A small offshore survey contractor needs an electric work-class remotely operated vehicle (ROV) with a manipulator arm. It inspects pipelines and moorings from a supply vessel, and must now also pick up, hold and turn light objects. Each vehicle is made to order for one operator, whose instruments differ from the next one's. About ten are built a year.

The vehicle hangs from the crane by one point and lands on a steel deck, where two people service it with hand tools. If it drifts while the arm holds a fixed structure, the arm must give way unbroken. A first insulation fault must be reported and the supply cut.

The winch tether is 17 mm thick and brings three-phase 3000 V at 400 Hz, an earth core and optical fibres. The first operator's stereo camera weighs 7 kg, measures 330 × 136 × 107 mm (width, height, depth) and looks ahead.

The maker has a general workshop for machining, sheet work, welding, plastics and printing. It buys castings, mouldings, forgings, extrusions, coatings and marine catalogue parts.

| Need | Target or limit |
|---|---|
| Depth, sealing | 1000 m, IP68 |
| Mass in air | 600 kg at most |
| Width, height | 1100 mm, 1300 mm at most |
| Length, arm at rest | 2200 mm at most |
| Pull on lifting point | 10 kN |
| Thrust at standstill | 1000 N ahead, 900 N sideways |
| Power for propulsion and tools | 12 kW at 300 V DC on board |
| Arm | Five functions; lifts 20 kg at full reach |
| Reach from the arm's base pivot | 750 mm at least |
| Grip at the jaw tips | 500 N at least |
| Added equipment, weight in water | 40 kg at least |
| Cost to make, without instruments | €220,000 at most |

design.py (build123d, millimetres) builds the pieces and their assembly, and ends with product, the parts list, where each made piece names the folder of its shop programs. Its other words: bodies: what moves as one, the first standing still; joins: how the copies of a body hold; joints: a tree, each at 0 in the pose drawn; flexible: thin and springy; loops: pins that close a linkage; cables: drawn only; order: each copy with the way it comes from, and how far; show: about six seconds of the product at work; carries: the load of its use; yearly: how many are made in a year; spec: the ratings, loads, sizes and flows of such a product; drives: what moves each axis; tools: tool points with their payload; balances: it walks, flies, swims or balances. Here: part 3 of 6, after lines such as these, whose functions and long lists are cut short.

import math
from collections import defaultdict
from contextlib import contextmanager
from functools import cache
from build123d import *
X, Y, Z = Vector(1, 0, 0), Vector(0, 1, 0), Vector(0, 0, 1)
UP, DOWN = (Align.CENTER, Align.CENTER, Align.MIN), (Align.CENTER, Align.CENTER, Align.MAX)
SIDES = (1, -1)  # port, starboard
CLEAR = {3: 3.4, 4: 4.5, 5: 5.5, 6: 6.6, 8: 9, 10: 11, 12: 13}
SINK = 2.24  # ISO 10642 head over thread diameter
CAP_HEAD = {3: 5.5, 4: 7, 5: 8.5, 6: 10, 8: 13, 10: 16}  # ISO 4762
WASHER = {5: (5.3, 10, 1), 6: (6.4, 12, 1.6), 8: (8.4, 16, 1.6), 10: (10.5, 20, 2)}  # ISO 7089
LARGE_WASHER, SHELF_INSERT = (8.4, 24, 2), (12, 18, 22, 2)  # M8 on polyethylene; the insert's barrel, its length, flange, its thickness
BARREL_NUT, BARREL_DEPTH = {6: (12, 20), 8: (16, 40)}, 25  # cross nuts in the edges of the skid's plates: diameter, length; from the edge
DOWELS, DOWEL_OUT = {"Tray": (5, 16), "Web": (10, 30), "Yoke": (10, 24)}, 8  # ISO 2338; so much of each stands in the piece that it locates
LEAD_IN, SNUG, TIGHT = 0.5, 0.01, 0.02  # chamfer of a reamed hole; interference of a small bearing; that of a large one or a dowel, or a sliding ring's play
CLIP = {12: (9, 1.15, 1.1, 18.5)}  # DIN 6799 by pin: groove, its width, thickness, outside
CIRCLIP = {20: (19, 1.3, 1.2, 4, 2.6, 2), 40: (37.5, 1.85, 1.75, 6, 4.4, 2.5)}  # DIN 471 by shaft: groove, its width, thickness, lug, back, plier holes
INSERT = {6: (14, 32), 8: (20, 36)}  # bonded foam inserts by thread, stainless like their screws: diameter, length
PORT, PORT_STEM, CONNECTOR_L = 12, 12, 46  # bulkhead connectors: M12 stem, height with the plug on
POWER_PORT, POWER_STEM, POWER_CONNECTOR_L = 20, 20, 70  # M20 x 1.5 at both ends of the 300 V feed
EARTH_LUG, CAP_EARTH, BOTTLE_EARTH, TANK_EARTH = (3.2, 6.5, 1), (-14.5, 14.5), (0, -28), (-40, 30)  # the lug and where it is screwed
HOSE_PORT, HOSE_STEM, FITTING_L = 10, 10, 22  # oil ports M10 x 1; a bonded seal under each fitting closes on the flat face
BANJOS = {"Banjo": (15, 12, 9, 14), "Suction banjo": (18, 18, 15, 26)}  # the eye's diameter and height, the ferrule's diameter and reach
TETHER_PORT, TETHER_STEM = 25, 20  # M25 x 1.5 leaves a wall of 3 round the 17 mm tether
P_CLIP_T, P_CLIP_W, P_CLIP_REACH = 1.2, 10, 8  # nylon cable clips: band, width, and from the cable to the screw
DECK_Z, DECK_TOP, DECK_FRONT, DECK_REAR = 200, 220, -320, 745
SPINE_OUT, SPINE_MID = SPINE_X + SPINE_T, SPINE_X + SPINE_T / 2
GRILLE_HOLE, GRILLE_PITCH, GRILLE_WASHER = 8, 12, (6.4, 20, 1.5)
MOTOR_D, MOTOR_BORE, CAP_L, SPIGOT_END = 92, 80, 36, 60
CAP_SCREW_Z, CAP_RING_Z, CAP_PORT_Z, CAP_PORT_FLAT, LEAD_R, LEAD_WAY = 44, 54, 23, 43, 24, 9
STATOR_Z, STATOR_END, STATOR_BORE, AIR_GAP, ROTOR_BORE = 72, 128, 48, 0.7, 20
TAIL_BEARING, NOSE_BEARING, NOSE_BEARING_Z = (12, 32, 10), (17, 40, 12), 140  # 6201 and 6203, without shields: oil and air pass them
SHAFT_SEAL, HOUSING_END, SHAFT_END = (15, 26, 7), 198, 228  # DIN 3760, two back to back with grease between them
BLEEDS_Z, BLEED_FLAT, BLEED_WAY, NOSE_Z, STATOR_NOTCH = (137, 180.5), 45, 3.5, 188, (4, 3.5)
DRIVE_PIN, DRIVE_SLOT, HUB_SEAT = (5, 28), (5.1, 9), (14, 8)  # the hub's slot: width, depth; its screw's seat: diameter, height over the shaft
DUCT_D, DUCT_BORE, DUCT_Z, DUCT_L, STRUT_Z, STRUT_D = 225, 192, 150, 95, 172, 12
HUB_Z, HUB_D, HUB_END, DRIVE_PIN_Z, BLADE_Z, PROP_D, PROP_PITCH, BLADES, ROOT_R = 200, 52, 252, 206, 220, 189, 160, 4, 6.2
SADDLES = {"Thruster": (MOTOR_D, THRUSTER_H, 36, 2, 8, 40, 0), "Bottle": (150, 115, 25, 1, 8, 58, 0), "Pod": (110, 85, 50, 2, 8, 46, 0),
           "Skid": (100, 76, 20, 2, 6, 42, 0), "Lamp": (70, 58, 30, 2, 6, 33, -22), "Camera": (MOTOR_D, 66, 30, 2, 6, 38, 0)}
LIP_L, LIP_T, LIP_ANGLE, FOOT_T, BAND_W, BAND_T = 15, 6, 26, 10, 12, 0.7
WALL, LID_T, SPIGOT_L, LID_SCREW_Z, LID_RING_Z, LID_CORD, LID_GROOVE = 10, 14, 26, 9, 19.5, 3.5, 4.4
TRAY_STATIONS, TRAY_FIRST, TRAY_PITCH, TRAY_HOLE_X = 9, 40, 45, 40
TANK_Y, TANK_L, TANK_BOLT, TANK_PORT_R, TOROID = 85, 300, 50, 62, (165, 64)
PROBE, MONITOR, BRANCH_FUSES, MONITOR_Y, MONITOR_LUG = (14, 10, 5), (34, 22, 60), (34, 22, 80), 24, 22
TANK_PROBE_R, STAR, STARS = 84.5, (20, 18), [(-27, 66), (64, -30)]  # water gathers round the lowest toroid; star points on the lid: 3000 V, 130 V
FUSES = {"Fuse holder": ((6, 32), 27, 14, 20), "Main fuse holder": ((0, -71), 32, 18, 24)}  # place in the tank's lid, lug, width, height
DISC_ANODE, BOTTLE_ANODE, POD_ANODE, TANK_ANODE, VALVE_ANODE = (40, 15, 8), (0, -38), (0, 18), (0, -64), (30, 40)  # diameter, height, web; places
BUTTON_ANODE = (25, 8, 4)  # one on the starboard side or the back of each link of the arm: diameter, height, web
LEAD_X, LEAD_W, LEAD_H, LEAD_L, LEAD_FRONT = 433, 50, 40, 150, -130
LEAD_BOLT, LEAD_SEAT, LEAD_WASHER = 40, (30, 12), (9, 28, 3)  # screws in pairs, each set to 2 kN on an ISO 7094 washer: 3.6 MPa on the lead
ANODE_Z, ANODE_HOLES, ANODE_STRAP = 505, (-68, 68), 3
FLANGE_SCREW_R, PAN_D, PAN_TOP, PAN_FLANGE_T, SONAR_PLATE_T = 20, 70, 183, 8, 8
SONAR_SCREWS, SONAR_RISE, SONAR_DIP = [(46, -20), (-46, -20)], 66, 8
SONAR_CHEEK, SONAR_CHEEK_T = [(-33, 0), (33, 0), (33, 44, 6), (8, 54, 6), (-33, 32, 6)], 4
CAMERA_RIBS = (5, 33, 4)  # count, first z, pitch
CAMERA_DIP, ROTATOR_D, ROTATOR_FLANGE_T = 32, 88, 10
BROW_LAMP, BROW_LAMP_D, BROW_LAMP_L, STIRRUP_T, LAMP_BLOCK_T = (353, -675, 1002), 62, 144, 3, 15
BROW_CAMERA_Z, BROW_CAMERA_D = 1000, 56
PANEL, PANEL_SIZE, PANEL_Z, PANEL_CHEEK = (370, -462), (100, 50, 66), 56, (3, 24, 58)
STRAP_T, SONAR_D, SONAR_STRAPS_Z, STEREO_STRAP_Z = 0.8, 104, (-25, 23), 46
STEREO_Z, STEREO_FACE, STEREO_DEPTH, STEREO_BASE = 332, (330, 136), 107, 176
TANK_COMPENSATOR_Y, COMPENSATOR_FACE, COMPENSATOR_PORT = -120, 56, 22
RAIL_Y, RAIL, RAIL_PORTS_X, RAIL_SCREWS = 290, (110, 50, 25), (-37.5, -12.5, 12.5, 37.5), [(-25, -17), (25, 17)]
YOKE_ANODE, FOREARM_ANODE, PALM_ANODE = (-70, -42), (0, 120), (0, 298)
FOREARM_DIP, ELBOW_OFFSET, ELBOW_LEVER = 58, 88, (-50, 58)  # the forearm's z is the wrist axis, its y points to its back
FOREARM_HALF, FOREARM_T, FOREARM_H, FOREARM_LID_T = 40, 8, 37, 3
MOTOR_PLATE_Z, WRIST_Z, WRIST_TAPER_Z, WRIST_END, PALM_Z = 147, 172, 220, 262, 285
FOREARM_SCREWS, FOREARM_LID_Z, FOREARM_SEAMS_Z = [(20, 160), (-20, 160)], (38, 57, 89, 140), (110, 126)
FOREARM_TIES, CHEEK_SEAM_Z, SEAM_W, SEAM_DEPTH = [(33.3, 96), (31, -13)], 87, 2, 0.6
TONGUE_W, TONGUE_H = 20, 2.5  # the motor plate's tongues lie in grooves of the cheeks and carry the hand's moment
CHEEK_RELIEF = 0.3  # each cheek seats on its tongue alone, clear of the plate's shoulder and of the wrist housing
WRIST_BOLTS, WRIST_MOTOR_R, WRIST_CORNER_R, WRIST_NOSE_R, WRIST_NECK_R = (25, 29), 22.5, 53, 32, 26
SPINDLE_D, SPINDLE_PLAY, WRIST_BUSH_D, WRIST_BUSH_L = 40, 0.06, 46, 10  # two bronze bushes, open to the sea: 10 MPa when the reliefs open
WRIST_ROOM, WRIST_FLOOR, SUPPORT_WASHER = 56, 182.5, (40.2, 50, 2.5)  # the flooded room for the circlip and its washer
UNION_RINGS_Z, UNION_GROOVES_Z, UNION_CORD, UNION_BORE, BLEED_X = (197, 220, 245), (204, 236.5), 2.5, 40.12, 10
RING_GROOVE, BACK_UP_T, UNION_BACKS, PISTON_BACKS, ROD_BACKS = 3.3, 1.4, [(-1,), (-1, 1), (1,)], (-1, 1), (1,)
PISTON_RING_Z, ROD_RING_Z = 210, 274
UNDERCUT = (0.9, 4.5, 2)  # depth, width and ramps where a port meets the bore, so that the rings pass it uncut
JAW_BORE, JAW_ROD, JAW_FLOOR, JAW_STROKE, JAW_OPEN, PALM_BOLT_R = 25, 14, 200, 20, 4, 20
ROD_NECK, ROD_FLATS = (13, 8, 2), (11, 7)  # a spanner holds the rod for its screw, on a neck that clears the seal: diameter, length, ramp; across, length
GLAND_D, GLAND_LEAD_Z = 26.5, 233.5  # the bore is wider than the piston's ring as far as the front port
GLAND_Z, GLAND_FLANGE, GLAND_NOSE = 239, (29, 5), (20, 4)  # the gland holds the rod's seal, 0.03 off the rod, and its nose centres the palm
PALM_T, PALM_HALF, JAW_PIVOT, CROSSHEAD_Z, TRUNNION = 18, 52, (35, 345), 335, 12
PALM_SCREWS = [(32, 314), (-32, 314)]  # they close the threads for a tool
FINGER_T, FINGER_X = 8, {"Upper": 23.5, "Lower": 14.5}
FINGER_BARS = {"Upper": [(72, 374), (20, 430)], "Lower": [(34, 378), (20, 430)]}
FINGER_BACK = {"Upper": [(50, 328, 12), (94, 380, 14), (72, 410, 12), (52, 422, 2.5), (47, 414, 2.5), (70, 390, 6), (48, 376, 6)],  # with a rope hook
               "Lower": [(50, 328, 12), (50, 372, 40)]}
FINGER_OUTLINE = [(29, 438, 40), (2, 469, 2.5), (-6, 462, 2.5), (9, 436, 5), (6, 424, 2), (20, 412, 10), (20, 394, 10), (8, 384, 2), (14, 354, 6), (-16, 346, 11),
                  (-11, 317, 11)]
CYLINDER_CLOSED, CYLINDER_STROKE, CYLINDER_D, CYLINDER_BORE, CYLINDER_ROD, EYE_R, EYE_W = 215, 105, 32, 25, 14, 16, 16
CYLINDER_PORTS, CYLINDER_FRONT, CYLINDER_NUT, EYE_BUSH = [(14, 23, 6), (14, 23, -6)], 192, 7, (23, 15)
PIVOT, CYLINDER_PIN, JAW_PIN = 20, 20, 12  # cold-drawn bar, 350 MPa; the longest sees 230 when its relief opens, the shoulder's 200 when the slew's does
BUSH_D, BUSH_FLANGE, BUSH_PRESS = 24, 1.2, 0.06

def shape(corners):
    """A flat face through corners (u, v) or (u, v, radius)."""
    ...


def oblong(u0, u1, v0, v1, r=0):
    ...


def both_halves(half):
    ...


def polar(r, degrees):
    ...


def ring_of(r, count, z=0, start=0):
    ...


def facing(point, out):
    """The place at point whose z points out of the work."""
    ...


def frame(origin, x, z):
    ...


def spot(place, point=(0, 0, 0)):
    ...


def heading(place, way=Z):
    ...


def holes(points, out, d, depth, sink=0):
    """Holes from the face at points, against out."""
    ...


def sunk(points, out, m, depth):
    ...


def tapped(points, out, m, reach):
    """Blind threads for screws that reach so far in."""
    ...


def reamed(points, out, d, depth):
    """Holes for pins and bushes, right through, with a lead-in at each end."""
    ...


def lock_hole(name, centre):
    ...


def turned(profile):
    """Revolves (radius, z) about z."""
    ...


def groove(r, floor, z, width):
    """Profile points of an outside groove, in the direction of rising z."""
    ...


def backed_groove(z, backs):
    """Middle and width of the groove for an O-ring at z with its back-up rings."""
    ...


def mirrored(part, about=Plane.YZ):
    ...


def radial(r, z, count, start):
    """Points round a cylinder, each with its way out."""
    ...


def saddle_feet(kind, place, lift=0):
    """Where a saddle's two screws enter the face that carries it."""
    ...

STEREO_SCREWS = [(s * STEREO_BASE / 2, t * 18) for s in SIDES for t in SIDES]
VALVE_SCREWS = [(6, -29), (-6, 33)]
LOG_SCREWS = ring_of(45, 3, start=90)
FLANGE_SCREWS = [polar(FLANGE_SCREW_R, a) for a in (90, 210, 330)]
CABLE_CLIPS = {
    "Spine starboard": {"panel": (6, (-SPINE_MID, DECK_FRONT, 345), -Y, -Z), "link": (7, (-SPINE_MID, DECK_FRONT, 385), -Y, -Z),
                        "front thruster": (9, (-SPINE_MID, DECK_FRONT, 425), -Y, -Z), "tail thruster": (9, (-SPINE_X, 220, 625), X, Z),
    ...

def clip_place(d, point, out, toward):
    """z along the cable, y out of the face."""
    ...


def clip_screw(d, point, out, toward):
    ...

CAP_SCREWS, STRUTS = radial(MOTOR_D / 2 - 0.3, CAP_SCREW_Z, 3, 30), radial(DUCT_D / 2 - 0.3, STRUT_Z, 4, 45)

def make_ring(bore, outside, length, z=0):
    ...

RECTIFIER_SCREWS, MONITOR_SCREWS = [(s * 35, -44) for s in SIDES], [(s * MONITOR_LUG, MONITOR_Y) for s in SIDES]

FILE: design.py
@cache
def forearm_cheek():
    h, end = FOREARM_H, WRIST_Z - CHEEK_RELIEF
    with BuildPart() as cheek:
        with BuildSketch(Plane.YZ):
            add(shape([(h, -20), (h, end), (-h, end), (-h, 98, 30), (-70, 66, 16), (-109, 8, 20), (-109, -20, 20)]))
            add(oblong(-56, 18, -6, 22, 8), mode=Mode.SUBTRACT)
        extrude(amount=FOREARM_T)
        with Locations((0, 0, MOTOR_PLATE_Z + TONGUE_W / 2)):
            Box(2 * TONGUE_H, 2 * h, TONGUE_W + 0.06, mode=Mode.SUBTRACT)
        with Locations((FOREARM_T, 0, CHEEK_SEAM_Z)):
            Box(2 * SEAM_DEPTH, 4 * h, SEAM_W, mode=Mode.SUBTRACT)
        reamed([(FOREARM_T, -ELBOW_OFFSET, 0)], X, PIVOT, FOREARM_T)
        reamed([(FOREARM_T, *ELBOW_LEVER)], X, CYLINDER_PIN, FOREARM_T)
        sunk([(FOREARM_T, *p) for p in FOREARM_SCREWS], X, 6, FOREARM_T)
        holes([(FOREARM_T, *p) for p in FOREARM_TIES], X, CLEAR[4], FOREARM_T)
        tapped([(FOREARM_T / 2, h, z) for z in FOREARM_LID_Z], Y, 4, 12 - FOREARM_LID_T)
    return cheek.part


def make_forearm_cheek_port():
    with BuildPart() as cheek:
        add(forearm_cheek())
        lock_hole("elbow", (FOREARM_T / 2, -ELBOW_OFFSET, 0))
        lock_hole("elbow eye", (FOREARM_T / 2, *ELBOW_LEVER))
    return cheek.part


def make_forearm_cheek_starboard():
    with BuildPart() as cheek:
        add(mirrored(forearm_cheek()))
        holes([(0, *FOREARM_ANODE)], X, 5, FOREARM_T)
    return cheek.part


def make_forearm_lid():
    with BuildPart() as cover:
        with BuildSketch():
            add(oblong(-FOREARM_HALF, FOREARM_HALF, 8, WRIST_Z, 3))
            with Locations(*[(s * (FOREARM_HALF - FOREARM_T / 2), z) for s in SIDES for z in FOREARM_LID_Z]):
                Circle(CLEAR[4] / 2, mode=Mode.SUBTRACT)
        extrude(amount=FOREARM_LID_T)
        with Locations(*[(0, z, FOREARM_LID_T) for z in FOREARM_SEAMS_Z]):
            Box(2 * FOREARM_HALF, SEAM_W, 2 * SEAM_DEPTH, mode=Mode.SUBTRACT)
    return cover.part


WRIST_CORNERS = [(s * WRIST_BOLTS[0], t * WRIST_BOLTS[1]) for s in SIDES for t in SIDES]
WRIST_MOTOR_SCREWS = ring_of(WRIST_MOTOR_R, 3, start=90)
PALM_BOLTS = ring_of(PALM_BOLT_R, 4, start=45)


def make_motor_plate():
    half, t = FOREARM_HALF - FOREARM_T, WRIST_Z - MOTOR_PLATE_Z
    with BuildPart() as plate:
        Box(2 * (half - CHEEK_RELIEF), 2 * FOREARM_H, t, align=UP)
        Box(2 * (half + TONGUE_H), 2 * FOREARM_H, TONGUE_W, align=UP)
        holes([(0, 0, t)], Z, 31.5, t)  # pilot of an OMM orbital motor
        holes([(*p, t) for p in WRIST_CORNERS] + [(*p[:2], t) for p in WRIST_MOTOR_SCREWS], Z, CLEAR[6], t)
        holes([(*p[:2], t) for p in WRIST_MOTOR_SCREWS], Z, 11, 7)
        for s in SIDES:
            tapped([(s * (half + TONGUE_H), y, z - MOTOR_PLATE_Z) for y, z in FOREARM_SCREWS], X * s, 6, 8 + TONGUE_H)
    return plate.part


def undercut(z):
    """Profile points round a port of the rotary union, in the direction of falling z."""
    (depth, width, ramp), r = UNDERCUT, UNION_BORE / 2
    return [(r, z + width / 2 + ramp), (r + depth, z + width / 2), (r + depth, z - width / 2), (r, z - width / 2 - ramp)]

def make_wrist_housing():
    bore, seat, room, corner, half = UNION_BORE / 2, WRIST_BUSH_D / 2, WRIST_ROOM / 2, WRIST_CORNER_R, FOREARM_H + FOREARM_LID_T
    rear, front = WRIST_FLOOR + WRIST_BUSH_L + 0.2, WRIST_END - WRIST_BUSH_L - 0.2
    with BuildPart() as housing:
        turned([(room + 0.5, WRIST_Z), (corner, WRIST_Z), (corner, WRIST_TAPER_Z), (WRIST_NOSE_R, WRIST_END), (seat + 0.5, WRIST_END), (seat, WRIST_END - 0.5),
                (seat, front), (bore + 0.5, front), (bore, front - 1.5), *undercut(UNION_GROOVES_Z[1]), *undercut(UNION_GROOVES_Z[0]), (bore, rear), (seat, rear),
                (seat, WRIST_FLOOR + 0.5), (seat + 0.5, WRIST_FLOOR), (room, WRIST_FLOOR), (room, WRIST_Z + 0.5)])
        Box(2 * FOREARM_HALF, 2 * half, WRIST_END, align=UP, mode=Mode.INTERSECT)
        tapped([(*p, WRIST_Z) for p in WRIST_CORNERS], -Z, 6, 15)
        holes([(0, -half, (WRIST_Z + WRIST_FLOOR) / 2)], -Y, 4, half)  # floods and drains the room
        for z in UNION_GROOVES_Z:  # the jaw's two ports below, and a bleed screw over each
            holes([(0, -half, z)], -Y, HOSE_PORT, 13)
            holes([(0, -half, z)], -Y, 3.5, half)
            tapped([(BLEED_X, half, z)], Y, 5, 5)
            holes([(BLEED_X, half, z)], Y, 2.5, half)
    return housing.part


WRIST_WASHER_Z = WRIST_FLOOR - BUSH_FLANGE - 0.2 - SUPPORT_WASHER[2]  # 0.3 of end play, with that at the shoulder


def make_wrist_spindle():
    """Rotary union outside, the jaw's cylinder inside."""
    r, start, shoulder = (SPINDLE_D - SPINDLE_PLAY) / 2, MOTOR_PLATE_Z + 10, WRIST_END + BUSH_FLANGE + 0.1
    flange, seat_z, gland = GLAND_FLANGE[0] / 2 + 0.1, PALM_Z - GLAND_FLANGE[1], GLAND_D / 2
    root, slot = CIRCLIP[SPINDLE_D][:2]
    cuts = sorted([(*backed_groove(z, backs), r - 2) for z, backs in zip(UNION_RINGS_Z, UNION_BACKS)] + [(z, 5, r - 1.5) for z in UNION_GROOVES_Z])
    with BuildPart() as spindle:
        turned([(0, start), (14.5, start), (15, start + 0.5), (15, WRIST_Z + 0.4), (r - 0.4, WRIST_Z + 0.4), (r, WRIST_Z + 0.8),
                *groove(r, root / 2, WRIST_WASHER_Z - slot / 2, slot), *[p for z, width, floor in cuts for p in groove(r, floor, z, width)],
                (r, shoulder), (WRIST_NECK_R, shoulder), (WRIST_NECK_R, PALM_Z), (flange, PALM_Z), (flange, seat_z), (gland + 0.5, seat_z), (gland, seat_z - 1.5),
                (gland, GLAND_LEAD_Z + 2), (JAW_BORE / 2, GLAND_LEAD_Z), (JAW_BORE / 2, JAW_FLOOR), (0, JAW_FLOOR)])
        with BuildSketch(Plane.XY.offset(start)):
            RectangleRounded(19, 10.1, 3.2)  # takes the motor's tang
        extrude(amount=12, mode=Mode.SUBTRACT)
        holes([(r, 0, z) for z in UNION_GROOVES_Z], X, 3.5, r - 8)
        tapped([(*p[:2], PALM_Z) for p in PALM_BOLTS], Z, 6, 12)
    return spindle.part


def make_jaw_piston():
    """Its tail stops it on the floor of the bore, and its collar on the gland."""
    r, rod, z, collar = JAW_BORE / 2 - 0.04, JAW_ROD / 2 - 0.03, JAW_FLOOR, GLAND_Z - JAW_STROKE
    end, (neck, neck_l, ramp) = CROSSHEAD_Z - 8, ROD_NECK
    with BuildPart() as piston:
        turned([(0, z), (rod, z), (rod, z + 5), (r - 0.5, z + 5), (r, z + 5.5), *groove(r, r - 2, *backed_groove(PISTON_RING_Z, PISTON_BACKS)),
                (r, z + 15), (rod + 2.5, z + 15), (rod + 2.5, collar), (rod, collar), (rod, end - neck_l - ramp), (neck / 2, end - neck_l), (neck / 2, end), (0, end)])
        with Locations(*[(s * (ROD_FLATS[0] + neck) / 2, 0, end) for s in SIDES]):
            Box(neck, neck, ROD_FLATS[1], align=DOWN, mode=Mode.SUBTRACT)
        tapped([(0, 0, end)], Z, 8, 14)
    return piston.part


def make_jaw_gland():
    r, rod, flange, seat_z = GLAND_D / 2 - 0.03, JAW_ROD / 2, GLAND_FLANGE[0] / 2, PALM_Z - GLAND_FLANGE[1]
    nose, end = (GLAND_NOSE[0] - 2 * TIGHT) / 2, PALM_Z + GLAND_NOSE[1]
    with BuildPart() as gland:
        turned([(rod + LEAD_IN, GLAND_Z), (r - 0.6, GLAND_Z), (r, GLAND_Z + 1), *groove(r, r - 2, GLAND_Z + 7, RING_GROOVE), (r, seat_z), (flange, seat_z),
                (flange, PALM_Z), (nose, PALM_Z), (nose, end - LEAD_IN), (nose - LEAD_IN, end), (rod, end),
                *groove(rod, rod + 2, *backed_groove(ROD_RING_Z, ROD_BACKS))[::-1], (rod, GLAND_Z + LEAD_IN)])
    return gland.part


def make_palm():
    reach = JAW_PIVOT[1] + 17
    with BuildPart() as palm:
        with BuildSketch(Plane.YZ):
            add(shape(both_halves([(30, PALM_Z), (PALM_HALF, PALM_Z + 22, 10), (PALM_HALF, reach, 14)])))
        extrude(amount=FOREARM_HALF, both=True)
        with Locations((0, 0, PALM_Z + PALM_T)):
            Box(2 * (FOREARM_HALF - FOREARM_T), 3 * PALM_HALF, 100, align=UP, mode=Mode.SUBTRACT)
        reamed([(FOREARM_HALF, s * JAW_PIVOT[0], JAW_PIVOT[1]) for s in SIDES], X, JAW_PIN, 2 * FOREARM_HALF)
        holes([(0, 0, PALM_Z)], -Z, GLAND_NOSE[0], PALM_T, GLAND_NOSE[0] + 2 * LEAD_IN)
        tapped([(-FOREARM_HALF, *PALM_ANODE)], -X, 5, 8)
        for s in SIDES:
            holes([(s * FOREARM_HALF, *p) for p in PALM_SCREWS], X * s, 4, FOREARM_T)
        sunk([(*p[:2], PALM_Z + PALM_T) for p in PALM_BOLTS], Z, 6, PALM_T)
    return palm.part


def make_crosshead():
    barrel, end, r = FINGER_X["Lower"] - 0.3, FINGER_X["Upper"] + FINGER_T - 0.3, TRUNNION / 2 - 0.05
    half = [(0, end), (r - 0.5, end), (r, end - 0.5), (r, barrel), (11, barrel)]
    with BuildPart() as head:
        turned([*[(a, -z) for a, z in half], *half[::-1]])
        with Locations(*[(s * 13, 0, 0) for s in SIDES]):
            Box(10, 30, 2 * barrel, mode=Mode.SUBTRACT)  # flats for the rod and the screw's head
        holes([(8, 0, 0)], X, CLEAR[8], 16)
    return head.part


def finger(jaw):
    with BuildPart() as plate:
        with BuildSketch(Plane.YZ):
            add(shape(FINGER_BACK[jaw] + FINGER_OUTLINE))
            lever = Vector(0, CROSSHEAD_Z) - Vector(JAW_PIVOT)
            with Locations(Vector(0, CROSSHEAD_Z) - lever.normalized()):
                SlotCenterToCenter(4, TRUNNION + 0.1, rotation=math.degrees(math.atan2(lever.Y, lever.X)), mode=Mode.SUBTRACT)
        extrude(amount=FINGER_T / 2, both=True)
        reamed([(FINGER_T / 2, *JAW_PIVOT)], X, JAW_PIN, FINGER_T)
        holes([(FINGER_T / 2, *p) for p in FINGER_BARS[jaw]], X, CLEAR[5], FINGER_T)
    return plate.part


def make_upper_finger():
    return finger("Upper")


def make_lower_finger():
    return finger("Lower")


def finger_bar(half):
    with BuildPart() as bar:
        Cylinder(5, 2 * half)
        for s in SIDES:
            tapped([(0, 0, s * half)], Z * s, 5, 8)
    return bar.part


def make_upper_finger_bar():
    return finger_bar(FINGER_X["Upper"])


def make_lower_finger_bar():
    return finger_bar(FINGER_X["Lower"])


# ---------------------------------------------------------------- Standard parts
def socket(m, z):
    with BuildSketch(Plane.XY.offset(z)) as key:
        RegularPolygon(0.36 * m, 6)
    return key.sketch


def make_screw(standard, m, length):
    r, tip = m / 2, [(0, -length), (0.4 * m, -length), (m / 2, 0.1 * m - length)]
    top = {"ISO10642": 0, "ISO4026": 0, "ISO4762": m, "ISO7380": 0.55 * m}[standard]
    head = {"ISO10642": [(r, r - SINK * r), (SINK * r, 0)], "ISO4762": [(r, 0), (CAP_HEAD[m] / 2, 0), (CAP_HEAD[m] / 2, 0.9 * m), (CAP_HEAD[m] / 2 - 0.1 * m, m)],
            "ISO4026": [(r, -0.1 * m), (0.4 * m, 0)], "ISO7380": [(r, 0), (0.875 * m, 0), (0.875 * m, 0.1 * m), (0.7 * m, 0.38 * m), (0.4 * m, top)]}[standard]
    with BuildPart() as screw:
        turned([*tip, *head, (0, top)])
        extrude(socket(m, top), amount=-0.35 * m, mode=Mode.SUBTRACT)
    return screw.part


def make_washer(m):
    return make_ring(*WASHER[m])


def make_grille_washer():
    return make_ring(*GRILLE_WASHER)


def make_earth_lug():
    return make_ring(*EARTH_LUG)


def make_dowel(d, length):
    r = d / 2
    with BuildPart() as dowel:
        turned([(0, 0), (r - 0.5, 0), (r, 0.5), (r, length - 0.5), (r - 0.5, length), (0, length)])
    return dowel.part


def make_barrel_nut(m):
    """Its thread runs along x; the slot in its end shows how it lies."""
    d, length = BARREL_NUT[m]
    with BuildPart() as nut:
        Cylinder(d / 2 - 0.05, length)
        holes([(d / 2, 0, 0)], X, m, d)
        with Locations((0, 0, length / 2)):
            Box(d, 1.6, 4, mode=Mode.SUBTRACT)
    return nut.part


def make_shelf_insert():
    d, length, flange, t = SHELF_INSERT
    with BuildPart() as insert:
        turned([(4, t), (4, -length), (d / 2 - 0.5, -length), (d / 2, 1 - length), (d / 2, 0), (flange / 2, 0), (flange / 2, t)])
    return insert.part


def make_forearm_tie():
    half = FOREARM_HALF - FOREARM_T
    with BuildPart() as tie:
        Cylinder(3.5, 2 * half)
        for s in SIDES:
            holes([(0, 0, s * half)], Z * s, 4, 12)
    return tie.part


def hexagon(across, z=0):
    with BuildSketch(Plane.XY.offset(z)) as flats:
        RegularPolygon(across / 2, 6, major_radius=False)
    return flats.sketch


def make_standoff(length):
    with BuildPart() as standoff:
        extrude(hexagon(5.5), amount=length)
        Cylinder(1.5, 6, align=DOWN)
        holes([(0, 0, length)], Z, 3, 7)
    return standoff.part


def make_clip(d):
    root, _, t, outside = CLIP[d]
    with BuildPart() as clip:
        with BuildSketch():
            Circle(outside / 2)
            Circle(root / 2, mode=Mode.SUBTRACT)
            add(shape([(0, -0.43 * root), (root / 3, -0.43 * root), (outside / 2, -0.6 * root), (outside / 2, 0.6 * root), (root / 3, 0.43 * root), (0, 0.43 * root)]),
                mode=Mode.SUBTRACT)
        extrude(amount=t)
    return clip.part


def make_circlip(d):
    root, _, t, lug, back, eye = CIRCLIP[d]
    r, across = root / 2, 0.95 * lug
    with BuildPart() as clip:
        with BuildSketch():
            with Locations((0, 0.2 * back)):
                Circle(r + 0.8 * back)
            add(oblong(-across - lug / 2, across + lug / 2, -2 * r, -0.6 * r))
            Circle(r + lug, mode=Mode.INTERSECT)
            Circle(r, mode=Mode.SUBTRACT)
            add(oblong(lug / 2 - across, across - lug / 2, -2 * r, 0), mode=Mode.SUBTRACT)
            with Locations(*[(s * across, -math.sqrt((r + lug / 2) ** 2 - across ** 2)) for s in SIDES]):
                Circle(eye / 2, mode=Mode.SUBTRACT)
        extrude(amount=t)
    return clip.part


def make_cable_clip(d):
    r, hole = d / 2 + P_CLIP_T, d / 2 + P_CLIP_REACH
    with BuildPart() as clip:
        with BuildSketch():
            Circle(r)
            add(oblong(0, hole + P_CLIP_W / 2, -r, 2 * P_CLIP_T - r))
            Circle(d / 2, mode=Mode.SUBTRACT)
        extrude(amount=P_CLIP_W / 2, both=True)
        holes([(hole, -r, 0)], -Y, CLEAR[4], 2 * P_CLIP_T)
    return clip.part


def make_o_ring(bore, cord):
    with BuildPart() as ring:
        Torus((bore + cord) / 2, cord / 2)
    return ring.part


def make_back_up_ring(bore, cord):
    """Scarf-cut, so that it opens over its groove's edge and spreads against the bore."""
    return make_ring(bore, bore + 1.6 * cord - 2 * TIGHT, BACK_UP_T, -BACK_UP_T / 2)


def race(seat, track, width):
    with BuildPart() as ring:
        turned([(seat / 2, 0, 0.6), (track / 2, 0), (track / 2, width), (seat / 2, width, 0.6)])
    return ring.part


def make_inner_ring(size):
    return race(size[0], size[0] + 0.32 * (size[1] - size[0]), size[2])


def make_outer_ring(size):
    return race(size[1], size[0] + 0.32 * (size[1] - size[0]) + 0.2, size[2])


def make_shaft_seal(size):
    """Air side on z = 0."""
    r, h, w = size[0] / 2, (size[1] - size[0]) / 2, size[2]
    case = [(0.93, 0), (1, 0.1), (1, 0.9), (0.93, 1), (0.76, 1), (0.72, 0.95), (0.72, 0.28)]
    lip = [(0.3, 0.28), (0.25, 0.42), (0.36, 0.8), (0.3, 0.95), (0.23, 0.95), (0, 0.72), (0.205, 0.28), (0.22, 0)]
    with BuildPart() as seal:
        turned([*[(r + a * h, b * w) for a, b in case], *[(r + a * w, b * w) for a, b in lip]])
    return seal.part


def make_eye_bolt():
    with BuildPart() as bolt:
        turned([(0, -30), (8.5, -30), (10, -28.5), (10, 0), (20, 0), (20, 6), (5, 14), (0, 14)])
        with Locations(Location((0, 0, 39), (0, 90, 0))):
            Torus(28, 8)
    return bolt.part


def make_screw_plug(m):
    with BuildPart() as plug:
        turned([(0, -m), (m / 2, -m), (m / 2, 0), (m / 2 + 4, 0), (m / 2 + 4, 2), (m / 2 + 3, 3), (0, 3)])
        extrude(socket(m, 3), amount=-4, mode=Mode.SUBTRACT)
    return plug.part


def make_vent_valve():
    with BuildPart() as valve:
        turned([(0, -PORT_STEM), (PORT / 2, -PORT_STEM), (PORT / 2, 0), (7, 0), (7, 13), (6, 14), (0, 14)])
        extrude(hexagon(18), amount=6)
    return valve.part


def make_port_relief():
    with BuildPart() as cartridge:
        turned([(0, -HOSE_STEM), (HOSE_PORT / 2, -HOSE_STEM), (HOSE_PORT / 2, 0), (6.5, 0), (6.5, 23), (5.5, 24), (0, 24)])
        extrude(socket(8, 24), amount=-5, mode=Mode.SUBTRACT)
        holes([(6.5, 0, 8)], X, 3, 13)  # vents into the oil under the cover
    return cartridge.part


def make_connector():
    with BuildPart() as connector:
        turned([(0, -PORT_STEM), (PORT / 2, -PORT_STEM), (PORT / 2, 0), (8, 0), (8, 8), (11, 9), (11, 32), (9, 35), (6.5, 36), (5.5, CONNECTOR_L), (0, CONNECTOR_L)])
        extrude(hexagon(18), amount=6)
    return connector.part


def make_power_connector():
    r = POWER_PORT / 2
    with BuildPart() as connector:
        turned([(0, -POWER_STEM), (r, -POWER_STEM), (r, 0), (13, 0), (13, 11), (17, 12), (17, 48), (14, 52), (11, 53), (9, POWER_CONNECTOR_L), (0, POWER_CONNECTOR_L)])
        extrude(hexagon(30), amount=9)
    return connector.part


def make_fill_coupling():
    with BuildPart() as nipple:
        turned([(0, -HOSE_STEM), (HOSE_PORT / 2, -HOSE_STEM), (HOSE_PORT / 2, 0), (4.5, 0), *groove(4.5, 3.5, 12, 3), (4.5, FITTING_L - 1),
                (3.5, FITTING_L), (0, FITTING_L)])
        extrude(hexagon(14), amount=6)
    return nipple.part


def make_tether_gland():
    with BuildPart() as gland:
        turned([(8.6, -TETHER_STEM), (TETHER_PORT / 2, -TETHER_STEM), (TETHER_PORT / 2, 0), (16, 0), (18, 14), (18, 50), (11, 95), (8.6, 95)])
        extrude(hexagon(36), amount=14)
        holes([(0, 0, 20)], Z, 17.2, 30)
    return gland.part


def make_hose_fitting():
    with BuildPart() as fitting:
        turned([(1.5, -HOSE_STEM), (HOSE_PORT / 2, -HOSE_STEM), (HOSE_PORT / 2, 0), (5.5, 0), (5.5, FITTING_L), (1.5, FITTING_L)])
        extrude(hexagon(13), amount=6)
        holes([(0, 0, 8)], Z, 3, 10)
    return fitting.part


def make_banjo(piece):
    """Its hose leaves along x."""
    eye, height, ferrule, reach = BANJOS[piece]
    with BuildPart() as banjo:
        turned([(0, -HOSE_STEM), (HOSE_PORT / 2, -HOSE_STEM), (HOSE_PORT / 2, 0), (eye / 2, 0), (eye / 2, height), (0, height)])
        with Locations(facing((0, 0, height / 2), X)):
            Cylinder(ferrule / 2, reach, align=UP)
    return banjo.part


# ---------------------------------------------------------------- Bought units. Their tapped holes: (thread, point, way out, depth)
def ports(m, points, out, depth=16):
    return [(m, tuple(p), tuple(out), depth) for p in points]


TILT_FLANGE_X, SONAR_FOOT = SPINE_OUT - 10, 10
CAMERA_FLANGE_X = SADDLES["Camera"][1]
SONAR_BODY = Location((0, 0, SONAR_RISE), (90 + SONAR_DIP, 0, 0))  # z looks ahead
TAPS = {
    "Tilt flange": ports(6, [(SPINE_OUT, *p) for p in FLANGE_SCREWS], X, 13),
    "Pan-tilt case": ports(PORT, [(0, PAN_D / 2 + 3, 20)], Y),
    "Pan flange": ports(6, [(*p, PAN_TOP + PAN_FLANGE_T) for p in FLANGE_SCREWS], Z, 13),
    "Sonar": ports(6, [(*p, 0) for p in SONAR_SCREWS], -Z) + ports(PORT, [spot(SONAR_BODY, (0, 10, -42))], heading(SONAR_BODY, -Z)),
    "Rotator case": ports(6, [(SPINE_OUT, *p) for p in FLANGE_SCREWS], X, 13) + ports(PORT, [(SPINE_OUT - 32, ROTATOR_D / 2 + 2, 0)], Y),
    "Rotator flange": ports(6, [(CAMERA_FLANGE_X, 0, s * SADDLES["Camera"][5]) for s in SIDES], -X, ROTATOR_FLANGE_T),
    "Main camera": ports(PORT, [(0, 0, -60)], -Z),
    "Depth sensor": ports(6, [(SPINE_OUT, *p) for p in FLANGE_SCREWS], X, 13) + ports(PORT, [(SPINE_OUT - 45, 0, -40)], -Z),
    "Brow camera": [t for s in SIDES for t in ports(6, [(s * (BROW_CAMERA_D / 2 + 2), 0, 0)], X * s, 12)] + ports(PORT, [(0, 0, -35)], -Z),
    "Brow lamp": ports(6, [(0, 0, BROW_LAMP_L / 2)], Z) + ports(PORT, [(0, 0, -BROW_LAMP_L / 2)], -Z),
    "Side lamp": ports(PORT, [(0, 0, -45)], -Z),
    "LED panel": ports(8, [(0, 12, 0)], -Z, 24) + ports(PORT, [(0, PANEL_SIZE[1] / 2, PANEL_Z)], Y)
                 + [t for s in SIDES for t in ports(6, [(s * PANEL_SIZE[0] / 2, 12, PANEL_Z)], X * s, 12)],
    "Stereo camera": ports(6, [(*p, 0) for p in STEREO_SCREWS], -Z) + ports(PORT, [(0, 0, 0)], -Z),
    "Velocity log": ports(6, LOG_SCREWS, -Z) + ports(PORT, [(0, -60, 45)], -Y),
    "Compensator": ports(HOSE_PORT, [(0, y, COMPENSATOR_FACE) for y in (0, COMPENSATOR_PORT, -COMPENSATOR_PORT)], Z, 13),
    "Pump": ports(HOSE_PORT, [(-20, 0, 160), (20, 0, 160), (0, 22, 160)], Z, 13) + ports(PORT, [(0, 0, -160)], -Z),
}
TAPS["Alarm compensator"] = TAPS["Compensator"][:2] + ports(PORT, [(0, -COMPENSATOR_PORT, COMPENSATOR_FACE)], Z)


# The M4 screws that show on the cases, each in a counterbore: where its head sits, and the way out
CASE_SCREWS = {
    "Stereo camera": [((s * 22, t * 54, STEREO_DEPTH - 2), Z) for s in SIDES for t in SIDES],
    "Pan-tilt case": [*radial(PAN_D / 2, PAN_TOP - 9, 6, 0), *[((TILT_FLANGE_X - 12, *polar(PAN_D / 2 + 0.5, a)), Vector(0, *polar(1, a))) for a in (60, 180, 300)]],
    "LED panel": [((s * (PANEL_SIZE[0] / 2 - 1), -14, PANEL_Z + t * 22), X * s) for s in SIDES for t in SIDES],
}
for unit, heads in CASE_SCREWS.items():
    TAPS[unit] += [t for point, out in heads for t in ports(4, [point], out, 7.5)]


def tap(name):
    for m, point, out, depth in TAPS[name]:
        holes([point], Vector(out), m, depth)
    for point, out in CASE_SCREWS.get(name, ()):
        holes([Vector(point) + out * 3], out, 8, 3)


def make_strap(d):
    """A band clamp that comes with its instrument."""
    with BuildPart() as strap:
        Cylinder(d / 2 + STRAP_T, BAND_W)
        with Locations(Rot(0, 0, 30) * Pos(d / 2 + 3.5, 0, 0)):
            Box(7, 13, BAND_W)
        Cylinder(d / 2, BAND_W, mode=Mode.SUBTRACT)
    return strap.part


def strap_slots(d, spots):
    """Where a strap passes through its instrument's foot."""
    with Locations(*spots):
        add(make_ring(d, d + 4 * STRAP_T, BAND_W + 1, -BAND_W / 2 - 0.5), mode=Mode.SUBTRACT)


def along_x(r, x0, x1, mode=Mode.ADD):
    with Locations(facing((x0, 0, 0), X)):
        Cylinder(r, x1 - x0, align=UP, mode=mode)


def make_pan_tilt_case():
    r = PAN_D / 2
    with BuildPart() as case:
        turned([(0, -r - 3), (r, -r - 3, 22), (r, PAN_TOP - 22), (r + 1.5, PAN_TOP - 22), (r + 1.5, PAN_TOP - 0.5), (0, PAN_TOP - 0.5)])
        along_x(r + 2, 0, TILT_FLANGE_X - 0.5)
        with Locations(facing((0, 0, 20), Y)):
            Cylinder(13, r + 3, align=UP)
        along_x(27.05, TILT_FLANGE_X - 30, TILT_FLANGE_X, Mode.SUBTRACT)
        holes([(0, 0, PAN_TOP)], Z, 54.1, 30)
        tap("Pan-tilt case")
    return case.part


def make_tilt_flange():
    with BuildPart() as flange:
        along_x(PAN_D / 2 - 2, TILT_FLANGE_X, SPINE_OUT)
        along_x(27, TILT_FLANGE_X - 29.9, TILT_FLANGE_X)
        tap("Tilt flange")
    return flange.part


def make_pan_flange():
    with BuildPart() as flange:
        turned([(0, PAN_TOP - 29.9), (27, PAN_TOP - 29.9), (27, PAN_TOP), (PAN_D / 2, PAN_TOP), (PAN_D / 2, PAN_TOP + PAN_FLANGE_T), (0, PAN_TOP + PAN_FLANGE_T)])
        tap("Pan flange")
    return flange.part


SONAR_STRAPS = [SONAR_BODY * Pos(0, 0, z) for z in SONAR_STRAPS_Z]
STEREO_LOBE = STEREO_FACE[1] - 16
STEREO_STRAPS = [Pos(s * STEREO_BASE / 2, 0, STEREO_STRAP_Z) * Rot(0, 90 - 90 * s, 0) for s in SIDES]


def make_sonar():
    """Stands on z = 0 and looks toward -y."""
    r = SONAR_D / 2
    with BuildPart() as head:
        turned([(0, -42), (r, -42, 10), (r, -12), (r + 3, -12), (r + 3, 0), (r, 0), (r, 30), (0, 30)])
        for z, width, high, r in ((30, 100, 96, 44), (70, 122, 90, 34), (130, 130, 82, 26), (168, 122, 72, 24)):
            with BuildSketch(Plane.XY.offset(z)):
                RectangleRounded(width, high, r)
        loft()
        with BuildSketch(Plane.XZ.offset(-5)):
            add(oblong(-80, 80, 105, 180))
        extrude(amount=12, mode=Mode.SUBTRACT)  # the waist between transmitter and receiver
    with BuildPart() as sonar:
        with Locations(SONAR_BODY):
            add(head.part)
        with Locations((0, -10, 0)):
            Box(SONAR_D + SONAR_CHEEK_T, 46, 2 * SONAR_FOOT, align=UP)
        with BuildSketch(*[Plane.YZ.offset(s * SONAR_D / 2) for s in SIDES]):
            add(shape(SONAR_CHEEK))
        extrude(amount=SONAR_CHEEK_T / 2, both=True)
        strap_slots(SONAR_D, SONAR_STRAPS)
        tap("Sonar")
    return sonar.part


def make_rotator_case():
    start = CAMERA_FLANGE_X + ROTATOR_FLANGE_T + 0.5
    with BuildPart() as case:
        along_x(ROTATOR_D / 2, start, SPINE_OUT)
        with Locations(facing((SPINE_OUT - 32, 0, 0), Y)):
            Cylinder(13, ROTATOR_D / 2 + 2, align=UP)
        along_x(20.05, start, start + 25, Mode.SUBTRACT)
        tap("Rotator case")
    return case.part


def make_rotator_flange():
    with BuildPart() as flange:
        along_x(ROTATOR_D / 2 + 3, CAMERA_FLANGE_X, CAMERA_FLANGE_X + ROTATOR_FLANGE_T)
        along_x(20, CAMERA_FLANGE_X, CAMERA_FLANGE_X + ROTATOR_FLANGE_T + 25.4)
        tap("Rotator flange")
    return flange.part


def make_main_camera():
    r, (count, first, pitch) = MOTOR_D / 2, CAMERA_RIBS
    ribs = [p for k in range(count) for p in groove(r, r - 1, first + k * pitch, 1.5)]
    with BuildPart() as camera:
        turned([(0, -60), (r, -60, 5), *ribs, (r, 52), (r + 1.5, 52), *groove(r + 1.5, r + 0.5, 60, 1.5), (r + 1.5, 68),
                (r - 1, 70), (r - 9, 70), (r - 9, 62), (0, 62)])
        tap("Main camera")
    return camera.part


def make_window(d, z, thick):
    with BuildPart() as glass:
        turned([(0, z), (d / 2, z), (d / 2, z + thick), (0, z + thick)])
    return glass.part


def make_depth_sensor():
    with BuildPart() as sensor:
        along_x(36, 62, SPINE_OUT)
        along_x(42, 52, 66)
        with Locations(facing((SPINE_OUT - 45, 0, 0), -Z)):
            Cylinder(13, 40, align=UP)
        tap("Depth sensor")
    return sensor.part


def make_brow_camera():
    r = BROW_CAMERA_D / 2
    with BuildPart() as camera:
        turned([(0, -35), (r, -35, 4), (r, 52), (r + 2, 52), (r + 2, 72), (r - 6, 72), (r - 6, 66), (0, 66)])
        along_x(10, -r - 2, r + 2)
        tap("Brow camera")
    return camera.part


def make_brow_lamp():
    r, half = BROW_LAMP_D / 2, BROW_LAMP_L / 2
    with BuildPart() as lamp:
        end = [(0, half), (r, half, 3), (r, half - 18), (r - 8, half - 18)]
        turned([*[(c[0], -c[1], *c[2:]) for c in end], *end[::-1]])
        tap("Brow lamp")
    return lamp.part


def make_brow_lamp_glass():
    return make_ring(BROW_LAMP_D - 16, BROW_LAMP_D - 4, BROW_LAMP_L - 36, 18 - BROW_LAMP_L / 2)


def make_side_lamp():
    r = SADDLES["Lamp"][0] / 2
    with BuildPart() as lamp:
        turned([(0, -45), (r, -45, 4), (r, 62), (r - 6, 64), (r - 6, 72), (r - 2, 72), (r - 2, 92), (0, 92)])
        tap("Side lamp")
    return lamp.part


def make_led_panel():
    """Stands on its foot at z = 0 and shines toward -y."""
    width, depth, high = PANEL_SIZE
    with BuildPart() as panel:
        with BuildSketch(Plane.XZ), Locations((0, PANEL_Z)):
            RectangleRounded(width, high, 6)
        extrude(amount=depth / 2, both=True)
        with Locations((0, 12, 0)):
            Box(44, 24, 30, align=UP)
        with Locations((0, -depth / 2, PANEL_Z)):
            Box(width - 14, 8, high - 14, mode=Mode.SUBTRACT)
        tap("LED panel")
    return panel.part


def make_led_panel_cheek():
    t, width, high = PANEL_CHEEK
    with BuildPart() as cheek:
        with BuildSketch():
            RectangleRounded(width, high, 4)
            Circle(CLEAR[6] / 2, mode=Mode.SUBTRACT)
        extrude(amount=t)
    return cheek.part


def make_led_array():
    width, depth, high = PANEL_SIZE
    with BuildPart() as array:
        with Locations((0, 3 - depth / 2, PANEL_Z)):
            Box(width - 14, 2, high - 14)
        with BuildSketch(Plane.XZ.offset(depth / 2 - 2)), Locations((0, PANEL_Z)), GridLocations(21, 25, 4, 2):
            RectangleRounded(17, 20, 4)
        extrude(amount=2)
    return array.part


def make_stereo_camera():
    """Its back lies on z = 0; it looks along z."""
    width, high = STEREO_FACE
    with BuildPart() as camera:
        with BuildSketch(Plane.XY.offset(STEREO_DEPTH)):
            RectangleRounded(width, high, 52)
        extrude(amount=-52)
        chamfer(camera.edges().group_by(Axis.Z)[-1], 5)
        with Locations(*[(s * STEREO_BASE / 2, 0, 0) for s in SIDES]):
            Cylinder(STEREO_LOBE / 2, STEREO_DEPTH - 52, align=UP)
        Box(STEREO_BASE, 70, STEREO_DEPTH - 52, align=UP)
        for s in SIDES:  # the two lens hoods
            for z, w, h, r in ((STEREO_DEPTH, 116, 98, 26), (STEREO_DEPTH - 30, 84, 80, 34)):
                with BuildSketch(Plane.XY.offset(z)), Locations((s * STEREO_BASE / 2, 0)):
                    RectangleRounded(w, h, r)
            loft(mode=Mode.SUBTRACT)
        strap_slots(STEREO_LOBE, STEREO_STRAPS)
        tap("Stereo camera")
    return camera.part


def make_dome():
    with BuildPart() as dome:
        with BuildSketch(Plane.XZ):
            with BuildLine():
                Polyline((0, 24), (0, 0), (37, 0))
                RadiusArc((37, 0), (0, 24), -40.52)
            make_face()
        revolve(axis=Axis.Z)
    return dome.part


def make_velocity_log():
    with BuildPart() as log:
        turned([(0, -18), (33, -18), (33, 0), (58, 0), (58, 80, 8), (0, 80)])
        with Locations(facing((0, 0, 45), -Y)):
            Cylinder(13, 60, align=UP)
        tap("Velocity log")
    return log.part


def make_compensator(name):
    r = SADDLES["Skid"][0] / 2
    with BuildPart() as unit:
        turned([(0, -86), (5, -86), (5, -72), (8, -72), (8, -62), (r + 3, -62, 6), (r + 3, -34), (r, -34), (r, 40), (r - 12, COMPENSATOR_FACE, 8), (0, COMPENSATOR_FACE)])
        tap(name)
    return unit.part


def make_pump():
    r = SADDLES["Skid"][0] / 2
    with BuildPart() as pump:
        turned([(0, -160), (r, -160, 8), (r, 115), (r - 6, 115), (r - 6, 160, 3), (0, 160)])
        tap("Pump")
    return pump.part


def make_valve():
    with BuildPart() as valve:
        Box(23, 76, 23, align=UP)
        with Locations((0, 2, 23)):
            Box(21, 46, 13, align=UP)  # the two coils
        holes([(*p, 23) for p in VALVE_SCREWS], Z, CLEAR[4], 23)
    return valve.part


def make_module(stations, high):
    """A potted electronic unit with two lugs that spans so many of the tray's stations; it stands on y = 0."""
    span = (stations - 1) * TRAY_PITCH
    with BuildPart() as module:
        with BuildSketch(Plane.XZ):
            add(oblong(-46, 46, -20, span + 20, 3))
        extrude(amount=-3)
        with BuildSketch(Plane.XZ):
            add(oblong(-34, 34, -19, span + 19, 3))
        extrude(amount=-high)
        holes([(-TRAY_HOLE_X, 3, 0), (TRAY_HOLE_X, 3, span)], Y, CLEAR[3], 3)
    return module.part


def make_toroid():
    with BuildPart() as toroid:
        turned([(5.5, 0), (TOROID[0] / 2, 0, 14), (TOROID[0] / 2, TOROID[1], 14), (5.5, TOROID[1])])
    return toroid.part


def make_rectifier():
    with BuildPart() as bridge:
        Box(84, 34, 5, align=UP)
        Box(54, 34, 24, align=UP)
        holes([(x, 0, 5) for x, _ in RECTIFIER_SCREWS], Z, CLEAR[5], 5)
    return bridge.part


def make_fuse_holder(name):
    _, lug, width, high = FUSES[name]
    with BuildPart() as holder:
        Box(2 * lug + 10, width, 3, align=UP)
        Box(2 * lug - 10, width, high, align=UP)
        holes([(s * lug, 0, 3) for s in SIDES], Z, CLEAR[3], 3)
    return holder.part


def make_lid_module(size):
    """A potted unit with two lugs that stands inside a bottle's front lid."""
    with BuildPart() as module:
        Box(2 * MONITOR_LUG + 10, 10, 3, align=UP)
        Box(*size, align=UP)
        holes([(s * MONITOR_LUG, 0, 3) for s in SIDES], Z, CLEAR[3], 3)
    return module.part


def make_star_terminal():
    d, high = STAR
    with BuildPart() as post:
        turned([(0, -8), (2.5, -8), (2.5, 0), (d / 2 - 2, 0), (d / 2 - 2, 6), (d / 2, 6), (d / 2, high), (0, high)])
        extrude(hexagon(17), amount=5)
    return post.part


def make_leak_probe():
    with BuildPart() as probe:
        Box(*PROBE, align=UP)
    return probe.part


def make_dimmer():
    with BuildPart() as dimmer:
        turned([(0, -12), (4, -12), (4, 0), (8, 0), (8, 40), (26, 40), (26, 130), (0, 130)])
    return dimmer.part


def make_lead_bar(count):
    with BuildPart() as bar:
        Box(LEAD_W, count * LEAD_L, LEAD_H, align=UP)
        chamfer(bar.edges(), 2)
        points = [(0, y * LEAD_L + s * LEAD_BOLT, LEAD_H) for y in sorted({(1 - count) / 2, (count - 1) / 2}) for s in SIDES]
        holes(points, Z, CLEAR[8], LEAD_H)
        holes(points, Z, *LEAD_SEAT)
    return bar.part


def make_anode():
    with BuildPart() as anode:
        with BuildSketch():
            SlotOverall(160, 14, rotation=90)
        extrude(amount=ANODE_STRAP)
        with BuildSketch():
            RectangleRounded(24, 88, 6)
        extrude(amount=16, taper=10)
        holes([(0, y, ANODE_STRAP) for y in ANODE_HOLES], Z, CLEAR[5], ANODE_STRAP)
    return anode.part


def make_disc_anode(d, high, web):
    with BuildPart() as anode:
        turned([(CLEAR[5] / 2, 0), (d / 2, 0), (d / 2 - 1.5, high, 4), (5, high), (5, web), (CLEAR[5] / 2, web)])
    return anode.part


def make_cylinder_barrel():
    """The tail pin lies along z; the rod leaves along x."""
    front = CYLINDER_FRONT
    with BuildPart() as barrel:
        along_x(CYLINDER_D / 2, 18, front - CYLINDER_NUT)
        along_x(CYLINDER_D / 2 + 1.5, front - 30, front - 22)
        Cylinder(EYE_R, EYE_W)
        with Locations((10, 0, 0)):
            Box(20, 20, EYE_W)
        with Locations((36, 18, 0)):
            Box(24, 20, 24)  # port block
        with Locations(facing((40, 18, 0), X)):
            Cylinder(3, front - 62, align=UP)  # pipe to the rod side
        with Locations(*[facing(p, X) for p in CYLINDER_PORTS]):
            Cylinder(4.5, 12, align=UP)
        along_x(CYLINDER_BORE / 2, 26, front - 27, Mode.SUBTRACT)
        along_x(CYLINDER_ROD / 2 + 0.05, 26, front, Mode.SUBTRACT)
        holes([(0, 0, EYE_W / 2)], Z, EYE_BUSH[0], EYE_W)
    return barrel.part


def make_cylinder_nut():
    with BuildPart() as nut:
        along_x(CYLINDER_D / 2 - 1, CYLINDER_FRONT - CYLINDER_NUT, CYLINDER_FRONT)
        along_x(CYLINDER_ROD / 2 + 0.05, 0, CYLINDER_FRONT, Mode.SUBTRACT)
    return nut.part


def make_eye_bush():
    return make_ring(CYLINDER_PIN + 0.05, *EYE_BUSH, -EYE_BUSH[1] / 2)

def make_cylinder_rod():
    """Drawn closed."""
    with BuildPart() as rod:
        along_x(CYLINDER_BORE / 2 - 0.05, 26, 60)
        along_x(CYLINDER_ROD / 2, 60, CYLINDER_CLOSED - 8)
        with Locations((CYLINDER_CLOSED, 0, 0)):
            Cylinder(EYE_R, EYE_W)
        holes([(CYLINDER_CLOSED, 0, EYE_W / 2)], Z, EYE_BUSH[0], EYE_W)
    return rod.part


WRIST_MOTOR_PORTS = [(s * 11, 8, -112) for s in SIDES]
TAPS["Wrist motor"] = ports(6, WRIST_MOTOR_SCREWS, Z)


def make_wrist_motor():
    """Its face lies on z = 0."""
    with BuildPart() as motor:
        turned([(0, -98), (29.5, -98, 4), (29.5, 0), (15.7, 0), (15.7, 5), (8.05, 5), (8.05, -30), (0, -30)])
        with Locations(*WRIST_MOTOR_PORTS):
            Cylinder(5.5, 16, align=UP)
        tap("Wrist motor")
    return motor.part


def make_wrist_motor_shaft():
    with BuildPart() as shaft:
        turned([(0, -29.9), (8, -29.9), (8, 21), (0, 21)])
        with Locations(*[(0, s * 10, 9) for s in SIDES]):
            Box(20, 10, 20, align=UP, mode=Mode.SUBTRACT)
    return shaft.part


O_RINGS = {"Thruster": (75, 3), "Bottle": (126, LID_CORD), "Pod": (86, LID_CORD), "Tank": (176, LID_CORD), "Union": (36, UNION_CORD), "Piston": (21, 2.5),
           "Gland": (22, 2.5), "Rod": (14, 2.5)}  # bore, cord; those of the wrist and the jaw are 90 Shore
BACKED = ("Union", "Piston", "Rod")


# ---------------------------------------------------------------- Putting it together: each copy gets its place, its body and its step
places, bodies, joins, joints, loops, drives, plugs = defaultdict(list), defaultdict(list, frame=[]), [], [], [], [], {}
steps, screw_sizes, lugs = [[]], {}, {}
STANDARD = {"Sunk": "ISO10642", "Cap": "ISO4762", "Button": "ISO7380", "Set": "ISO4026"}


def numbers(vector):
    return [round(v, 4) + 0.0 for v in Vector(vector)]


def copy_of(piece, place, body="frame"):
    places[piece].append(place)
    bodies[body].append(f"{piece}-{len(places[piece])}")
    return bodies[body][-1]


def step(names, way=None, travel=0, **more):
    steps[-1].append({"put": names, **({"from": numbers(way), "travel": travel} if way is not None else {}), **more})


def put(piece, place, way=None, travel=0, body="frame", **more):
    name = copy_of(piece, place, body)
    step([name], way, travel, **more)
    return name


def push_in(piece, spots, travel, body="frame"):
    """Copies that go in against their own z; those that come from one side share a step."""
    names, sides = [copy_of(piece, p, body) for p in spots], defaultdict(list)
    for name, p in zip(names, spots):
        sides[tuple(numbers(heading(p)))].append(name)
    for way, together in sides.items():
        step(together, way, travel)
    return names


def screw(kind, m, length, spots, body="frame"):
    screw_sizes[f"{kind} screw M{m}x{length}"] = (STANDARD[kind], m, length)
    return push_in(f"{kind} screw M{m}x{length}", spots, length + 5, body)


def washered(m, length, spots, body="frame"):
    """Cap screws that bear on washers."""
    push_in(f"Washer M{m}", spots, 5, body)
    return screw("Cap", m, length, [p * Pos(0, 0, WASHER[m][2]) for p in spots], body)


def on_large_washers(length, spots):
    push_in("Large washer", spots, 5)
    screw("Cap", 8, length, [p * Pos(0, 0, LARGE_WASHER[2]) for p in spots])


def fit_barrel_nuts(m, points, across):
    push_in(f"Barrel nut M{m}", [frame(p, Z, across) for p in points], BARREL_NUT[m][1] + 5)


def fit_dowels(kind, host, spots, body="frame"):
    length = DOWELS[kind][1]
    join("press", host, *push_in(f"{kind} dowel", [p * Pos(0, 0, DOWEL_OUT - length) for p in spots], length, body))


def fit_disc_anode(place):
    push_in("Disc anode", [place], 10)
    screw("Cap", 5, 16, [place * Pos(0, 0, DISC_ANODE[2])])


def fit_button_anode(place, body, length=12):
    push_in("Button anode", [place], 10, body)
    screw("Button", 5, length, [place * Pos(0, 0, BUTTON_ANODE[2])], body)


def fit_case_screws(unit, place, body="frame"):
    screw("Button", 4, 6, round_about(place, CASE_SCREWS[unit]), body)


def at(points, out, place=Location()):
    return [place * facing(p, out) for p in points]


def round_about(place, points):
    return [place * facing(p, out) for p, out in points]


@contextmanager
def aside(group):
    """What is put inside this block is built on the bench first."""
    steps.append([])
    yield
    built = steps.pop()
    steps[0].append({"group": group, "steps": built})


def fit(group, way, travel):
    step(["@" + group], way, travel)


def join(how, a, *others):
    joins.extend([a, b, how] for b in others)


def plug(lead, place, body="frame"):
    """A connector; the cable of that name starts at its tip, and the wires inside at its stem."""
    piece, length, stem = "Fibre connector" if lead.startswith("fibre") else "Connector", CONNECTOR_L, PORT_STEM
    if lead.startswith("power feed"):
        piece, length, stem = "Power connector", POWER_CONNECTOR_L, POWER_STEM
    push_in(piece, [place], stem + 5, body)
    plugs[lead], plugs[f"in {lead}"] = (body, place * Pos(0, 0, length)), (body, place * facing((0, 0, -stem), -Z))


def plug_unit(lead, unit, place, body="frame"):
    _, point, out, _ = next(t for t in TAPS[unit] if t[0] == PORT)
    plug(lead, place * facing(point, out), body)


def earth(housing, face, point, toward):
    """A lug under a screw of its own; the earth wire comes to it from toward."""
    place = face * frame(point, Vector(toward) - Vector(point), Z)
    push_in("Earth lug", [place], 5)
    screw("Cap", 3, 6, [place * Pos(0, 0, EARTH_LUG[2])])
    lugs[housing] = place


def fitting(hose, port):
    push_in("Hose fitting", [port], 15)
    plugs[hose] = ("frame", port * Pos(0, 0, FITTING_L))


def banjo(hose, port, body="frame", piece="Banjo"):
    _, height, _, reach = BANJOS[piece]
    push_in(piece, [port], 15, body)
    plugs[hose] = (body, port * facing((reach, 0, height / 2), X))


def o_ring(piece, place, body="frame"):
    return put(piece, place, body=body, in_place="opened")


def backed_o_ring(kind, place, backs, body):
    o_ring(f"{kind} O-ring", place, body)
    for s in backs:
        o_ring(f"{kind} back-up ring", place * Pos(0, 0, s * (RING_GROOVE + BACK_UP_T) / 2), body)


def joint(name, kind, on, moves, place, axis, span=None, **more):
    joints.append({"name": name, "type": kind, "on": on, "moves": moves, "at": numbers(place.position), "axis": numbers(heading(place, axis)),
                   **({"range": list(span)} if span else {}), **more})


def drive(name, by, rated, peak, speed, brake=False):
    drives.append({"joint": name, "by": by, "rated": rated, "peak": peak, "speed": speed, "brake": brake})


def bearing(piece, place, way, travel, turning):
    rings = [copy_of(f"{piece} inner ring", place, turning), copy_of(f"{piece} outer ring", place)]
    step(rings, way, travel)
    return rings


def fit_saddle(kind, place, length, body="frame"):
    name = put(f"{kind} saddle", place, heading(place, Y), 60, body)
    washered(SADDLES[kind][4], length, saddle_feet(kind, place, FOOT_T), body)
    return name


def fit_bands(kind, place, saddle_name, held, body="frame", turn=0):
    d, _, t, lips = SADDLES[kind][:4]
    for s in SIDES[:lips]:
        band = put(f"Band clamp {d}", place * Pos(0, 0, s * (t + LIP_L) / 2) * Rot(0, turn, 0), body=body, in_place="opened")
        join("clamp", band, saddle_name, held)


def bond_inserts(foam, inserts):
    for m, spots in inserts.items():
        join("glue", foam, *push_in(f"Foam insert M{m}", spots, INSERT[m][1] + 5))


def fit_clips(piece):
    for clip in CABLE_CLIPS[piece].values():
        put(f"Cable clip {clip[0]}", clip_place(*clip), clip[2], 15)
        screw("Button", 4, 12, [clip_screw(*clip) * Pos(0, 0, 2 * P_CLIP_T)])


def build_thruster(name, place, hand, clock, turn):
    """clock turns the cap with its connector, and turn the housing with its bleed screws."""
    cap, place, rotor = place * Rot(0, 0, clock), place * Rot(0, 0, turn), f"{name} rotor"
    ahead, behind = heading(place), heading(place, -Z)
    with aside(rotor):
        shaft = put("Thruster shaft", place, body=rotor)
        magnets = put("Rotor", place, behind, 90, rotor)
        nose = bearing("Nose bearing", place * Pos(0, 0, NOSE_BEARING_Z), ahead, 100, rotor)
        tail = bearing("Tail bearing", place * Pos(0, 0, SPIGOT_END - TAIL_BEARING[2]), behind, 20, rotor)
    with aside(f"{name} cap"):
        put("Thruster cap", cap)
        o_ring("Thruster O-ring", cap * Pos(0, 0, CAP_RING_Z))
        push_in("Oil plug", at([(0, 0, 0)], -Z, cap), 15)
        plug(name, cap * facing((0, CAP_PORT_FLAT, CAP_PORT_Z), Y))
        inboard = X * math.copysign(1, heading(cap, X).dot(Vector(0, RAIL_Y, DECK_TOP) - cap.position))
        banjo(f"{name} oil", cap * frame((0, -CAP_PORT_FLAT, CAP_PORT_Z), inboard, -Y))
        earth(name, cap * Pos(0, 0, SPIGOT_END), CAP_EARTH, (0, LEAD_R - 2))
    with aside(name):
        housing = put("Thruster housing", place)
        push_in("Bleed screw", at([(0, -BLEED_FLAT, z) for z in BLEEDS_Z], -Y, place), 10)
        stator = [copy_of("Stator stack", place), copy_of("Stator windings", place)]
        step(stator, behind, 110)
        fit(rotor, behind, 200)
        fit(f"{name} cap", behind, 40)
        screw("Sunk", 4, 12, round_about(place, CAP_SCREWS))
        inner_seal = put("Shaft seal", place * Pos(0, 0, HOUSING_END - 2 * SHAFT_SEAL[2] - 1) * Pos(0, 0, SHAFT_SEAL[2]) * Rot(180, 0, 0), ahead, 55)
        outer_seal = put("Shaft seal", place * Pos(0, 0, HOUSING_END - SHAFT_SEAL[2] - 1), ahead, 50)
        dowel = put("Drive pin", place * facing((-DRIVE_PIN[1] / 2, 0, DRIVE_PIN_Z), X), heading(place, X), 30, rotor)
        put(f"Propeller {hand}", place, ahead, 40, rotor)
        washered(6, 20, at([(0, 0, SHAFT_END + HUB_SEAT[1])], Z, place), rotor)
        put("Duct", place, ahead, 110)
        for point, out in radial(MOTOR_D / 2, STRUT_Z, 4, 45):
            put("Duct strut", place * facing(point, out), behind, 40)
        screw("Sunk", 5, 80, round_about(place, STRUTS))
    join("glue", housing, stator[0])
    join("glue", shaft, magnets)
    join("press", shaft, nose[0], tail[0], dowel)
    join("press", housing, nose[1], inner_seal, outer_seal)
    joint(name, "hinge", "frame", rotor, place * Pos(0, 0, STATOR_Z), Z)
    drive(name, [stator[0], magnets], 8, 14, 11400)  # 1.6 kW at 1900 rpm, about 420 N
    return housing
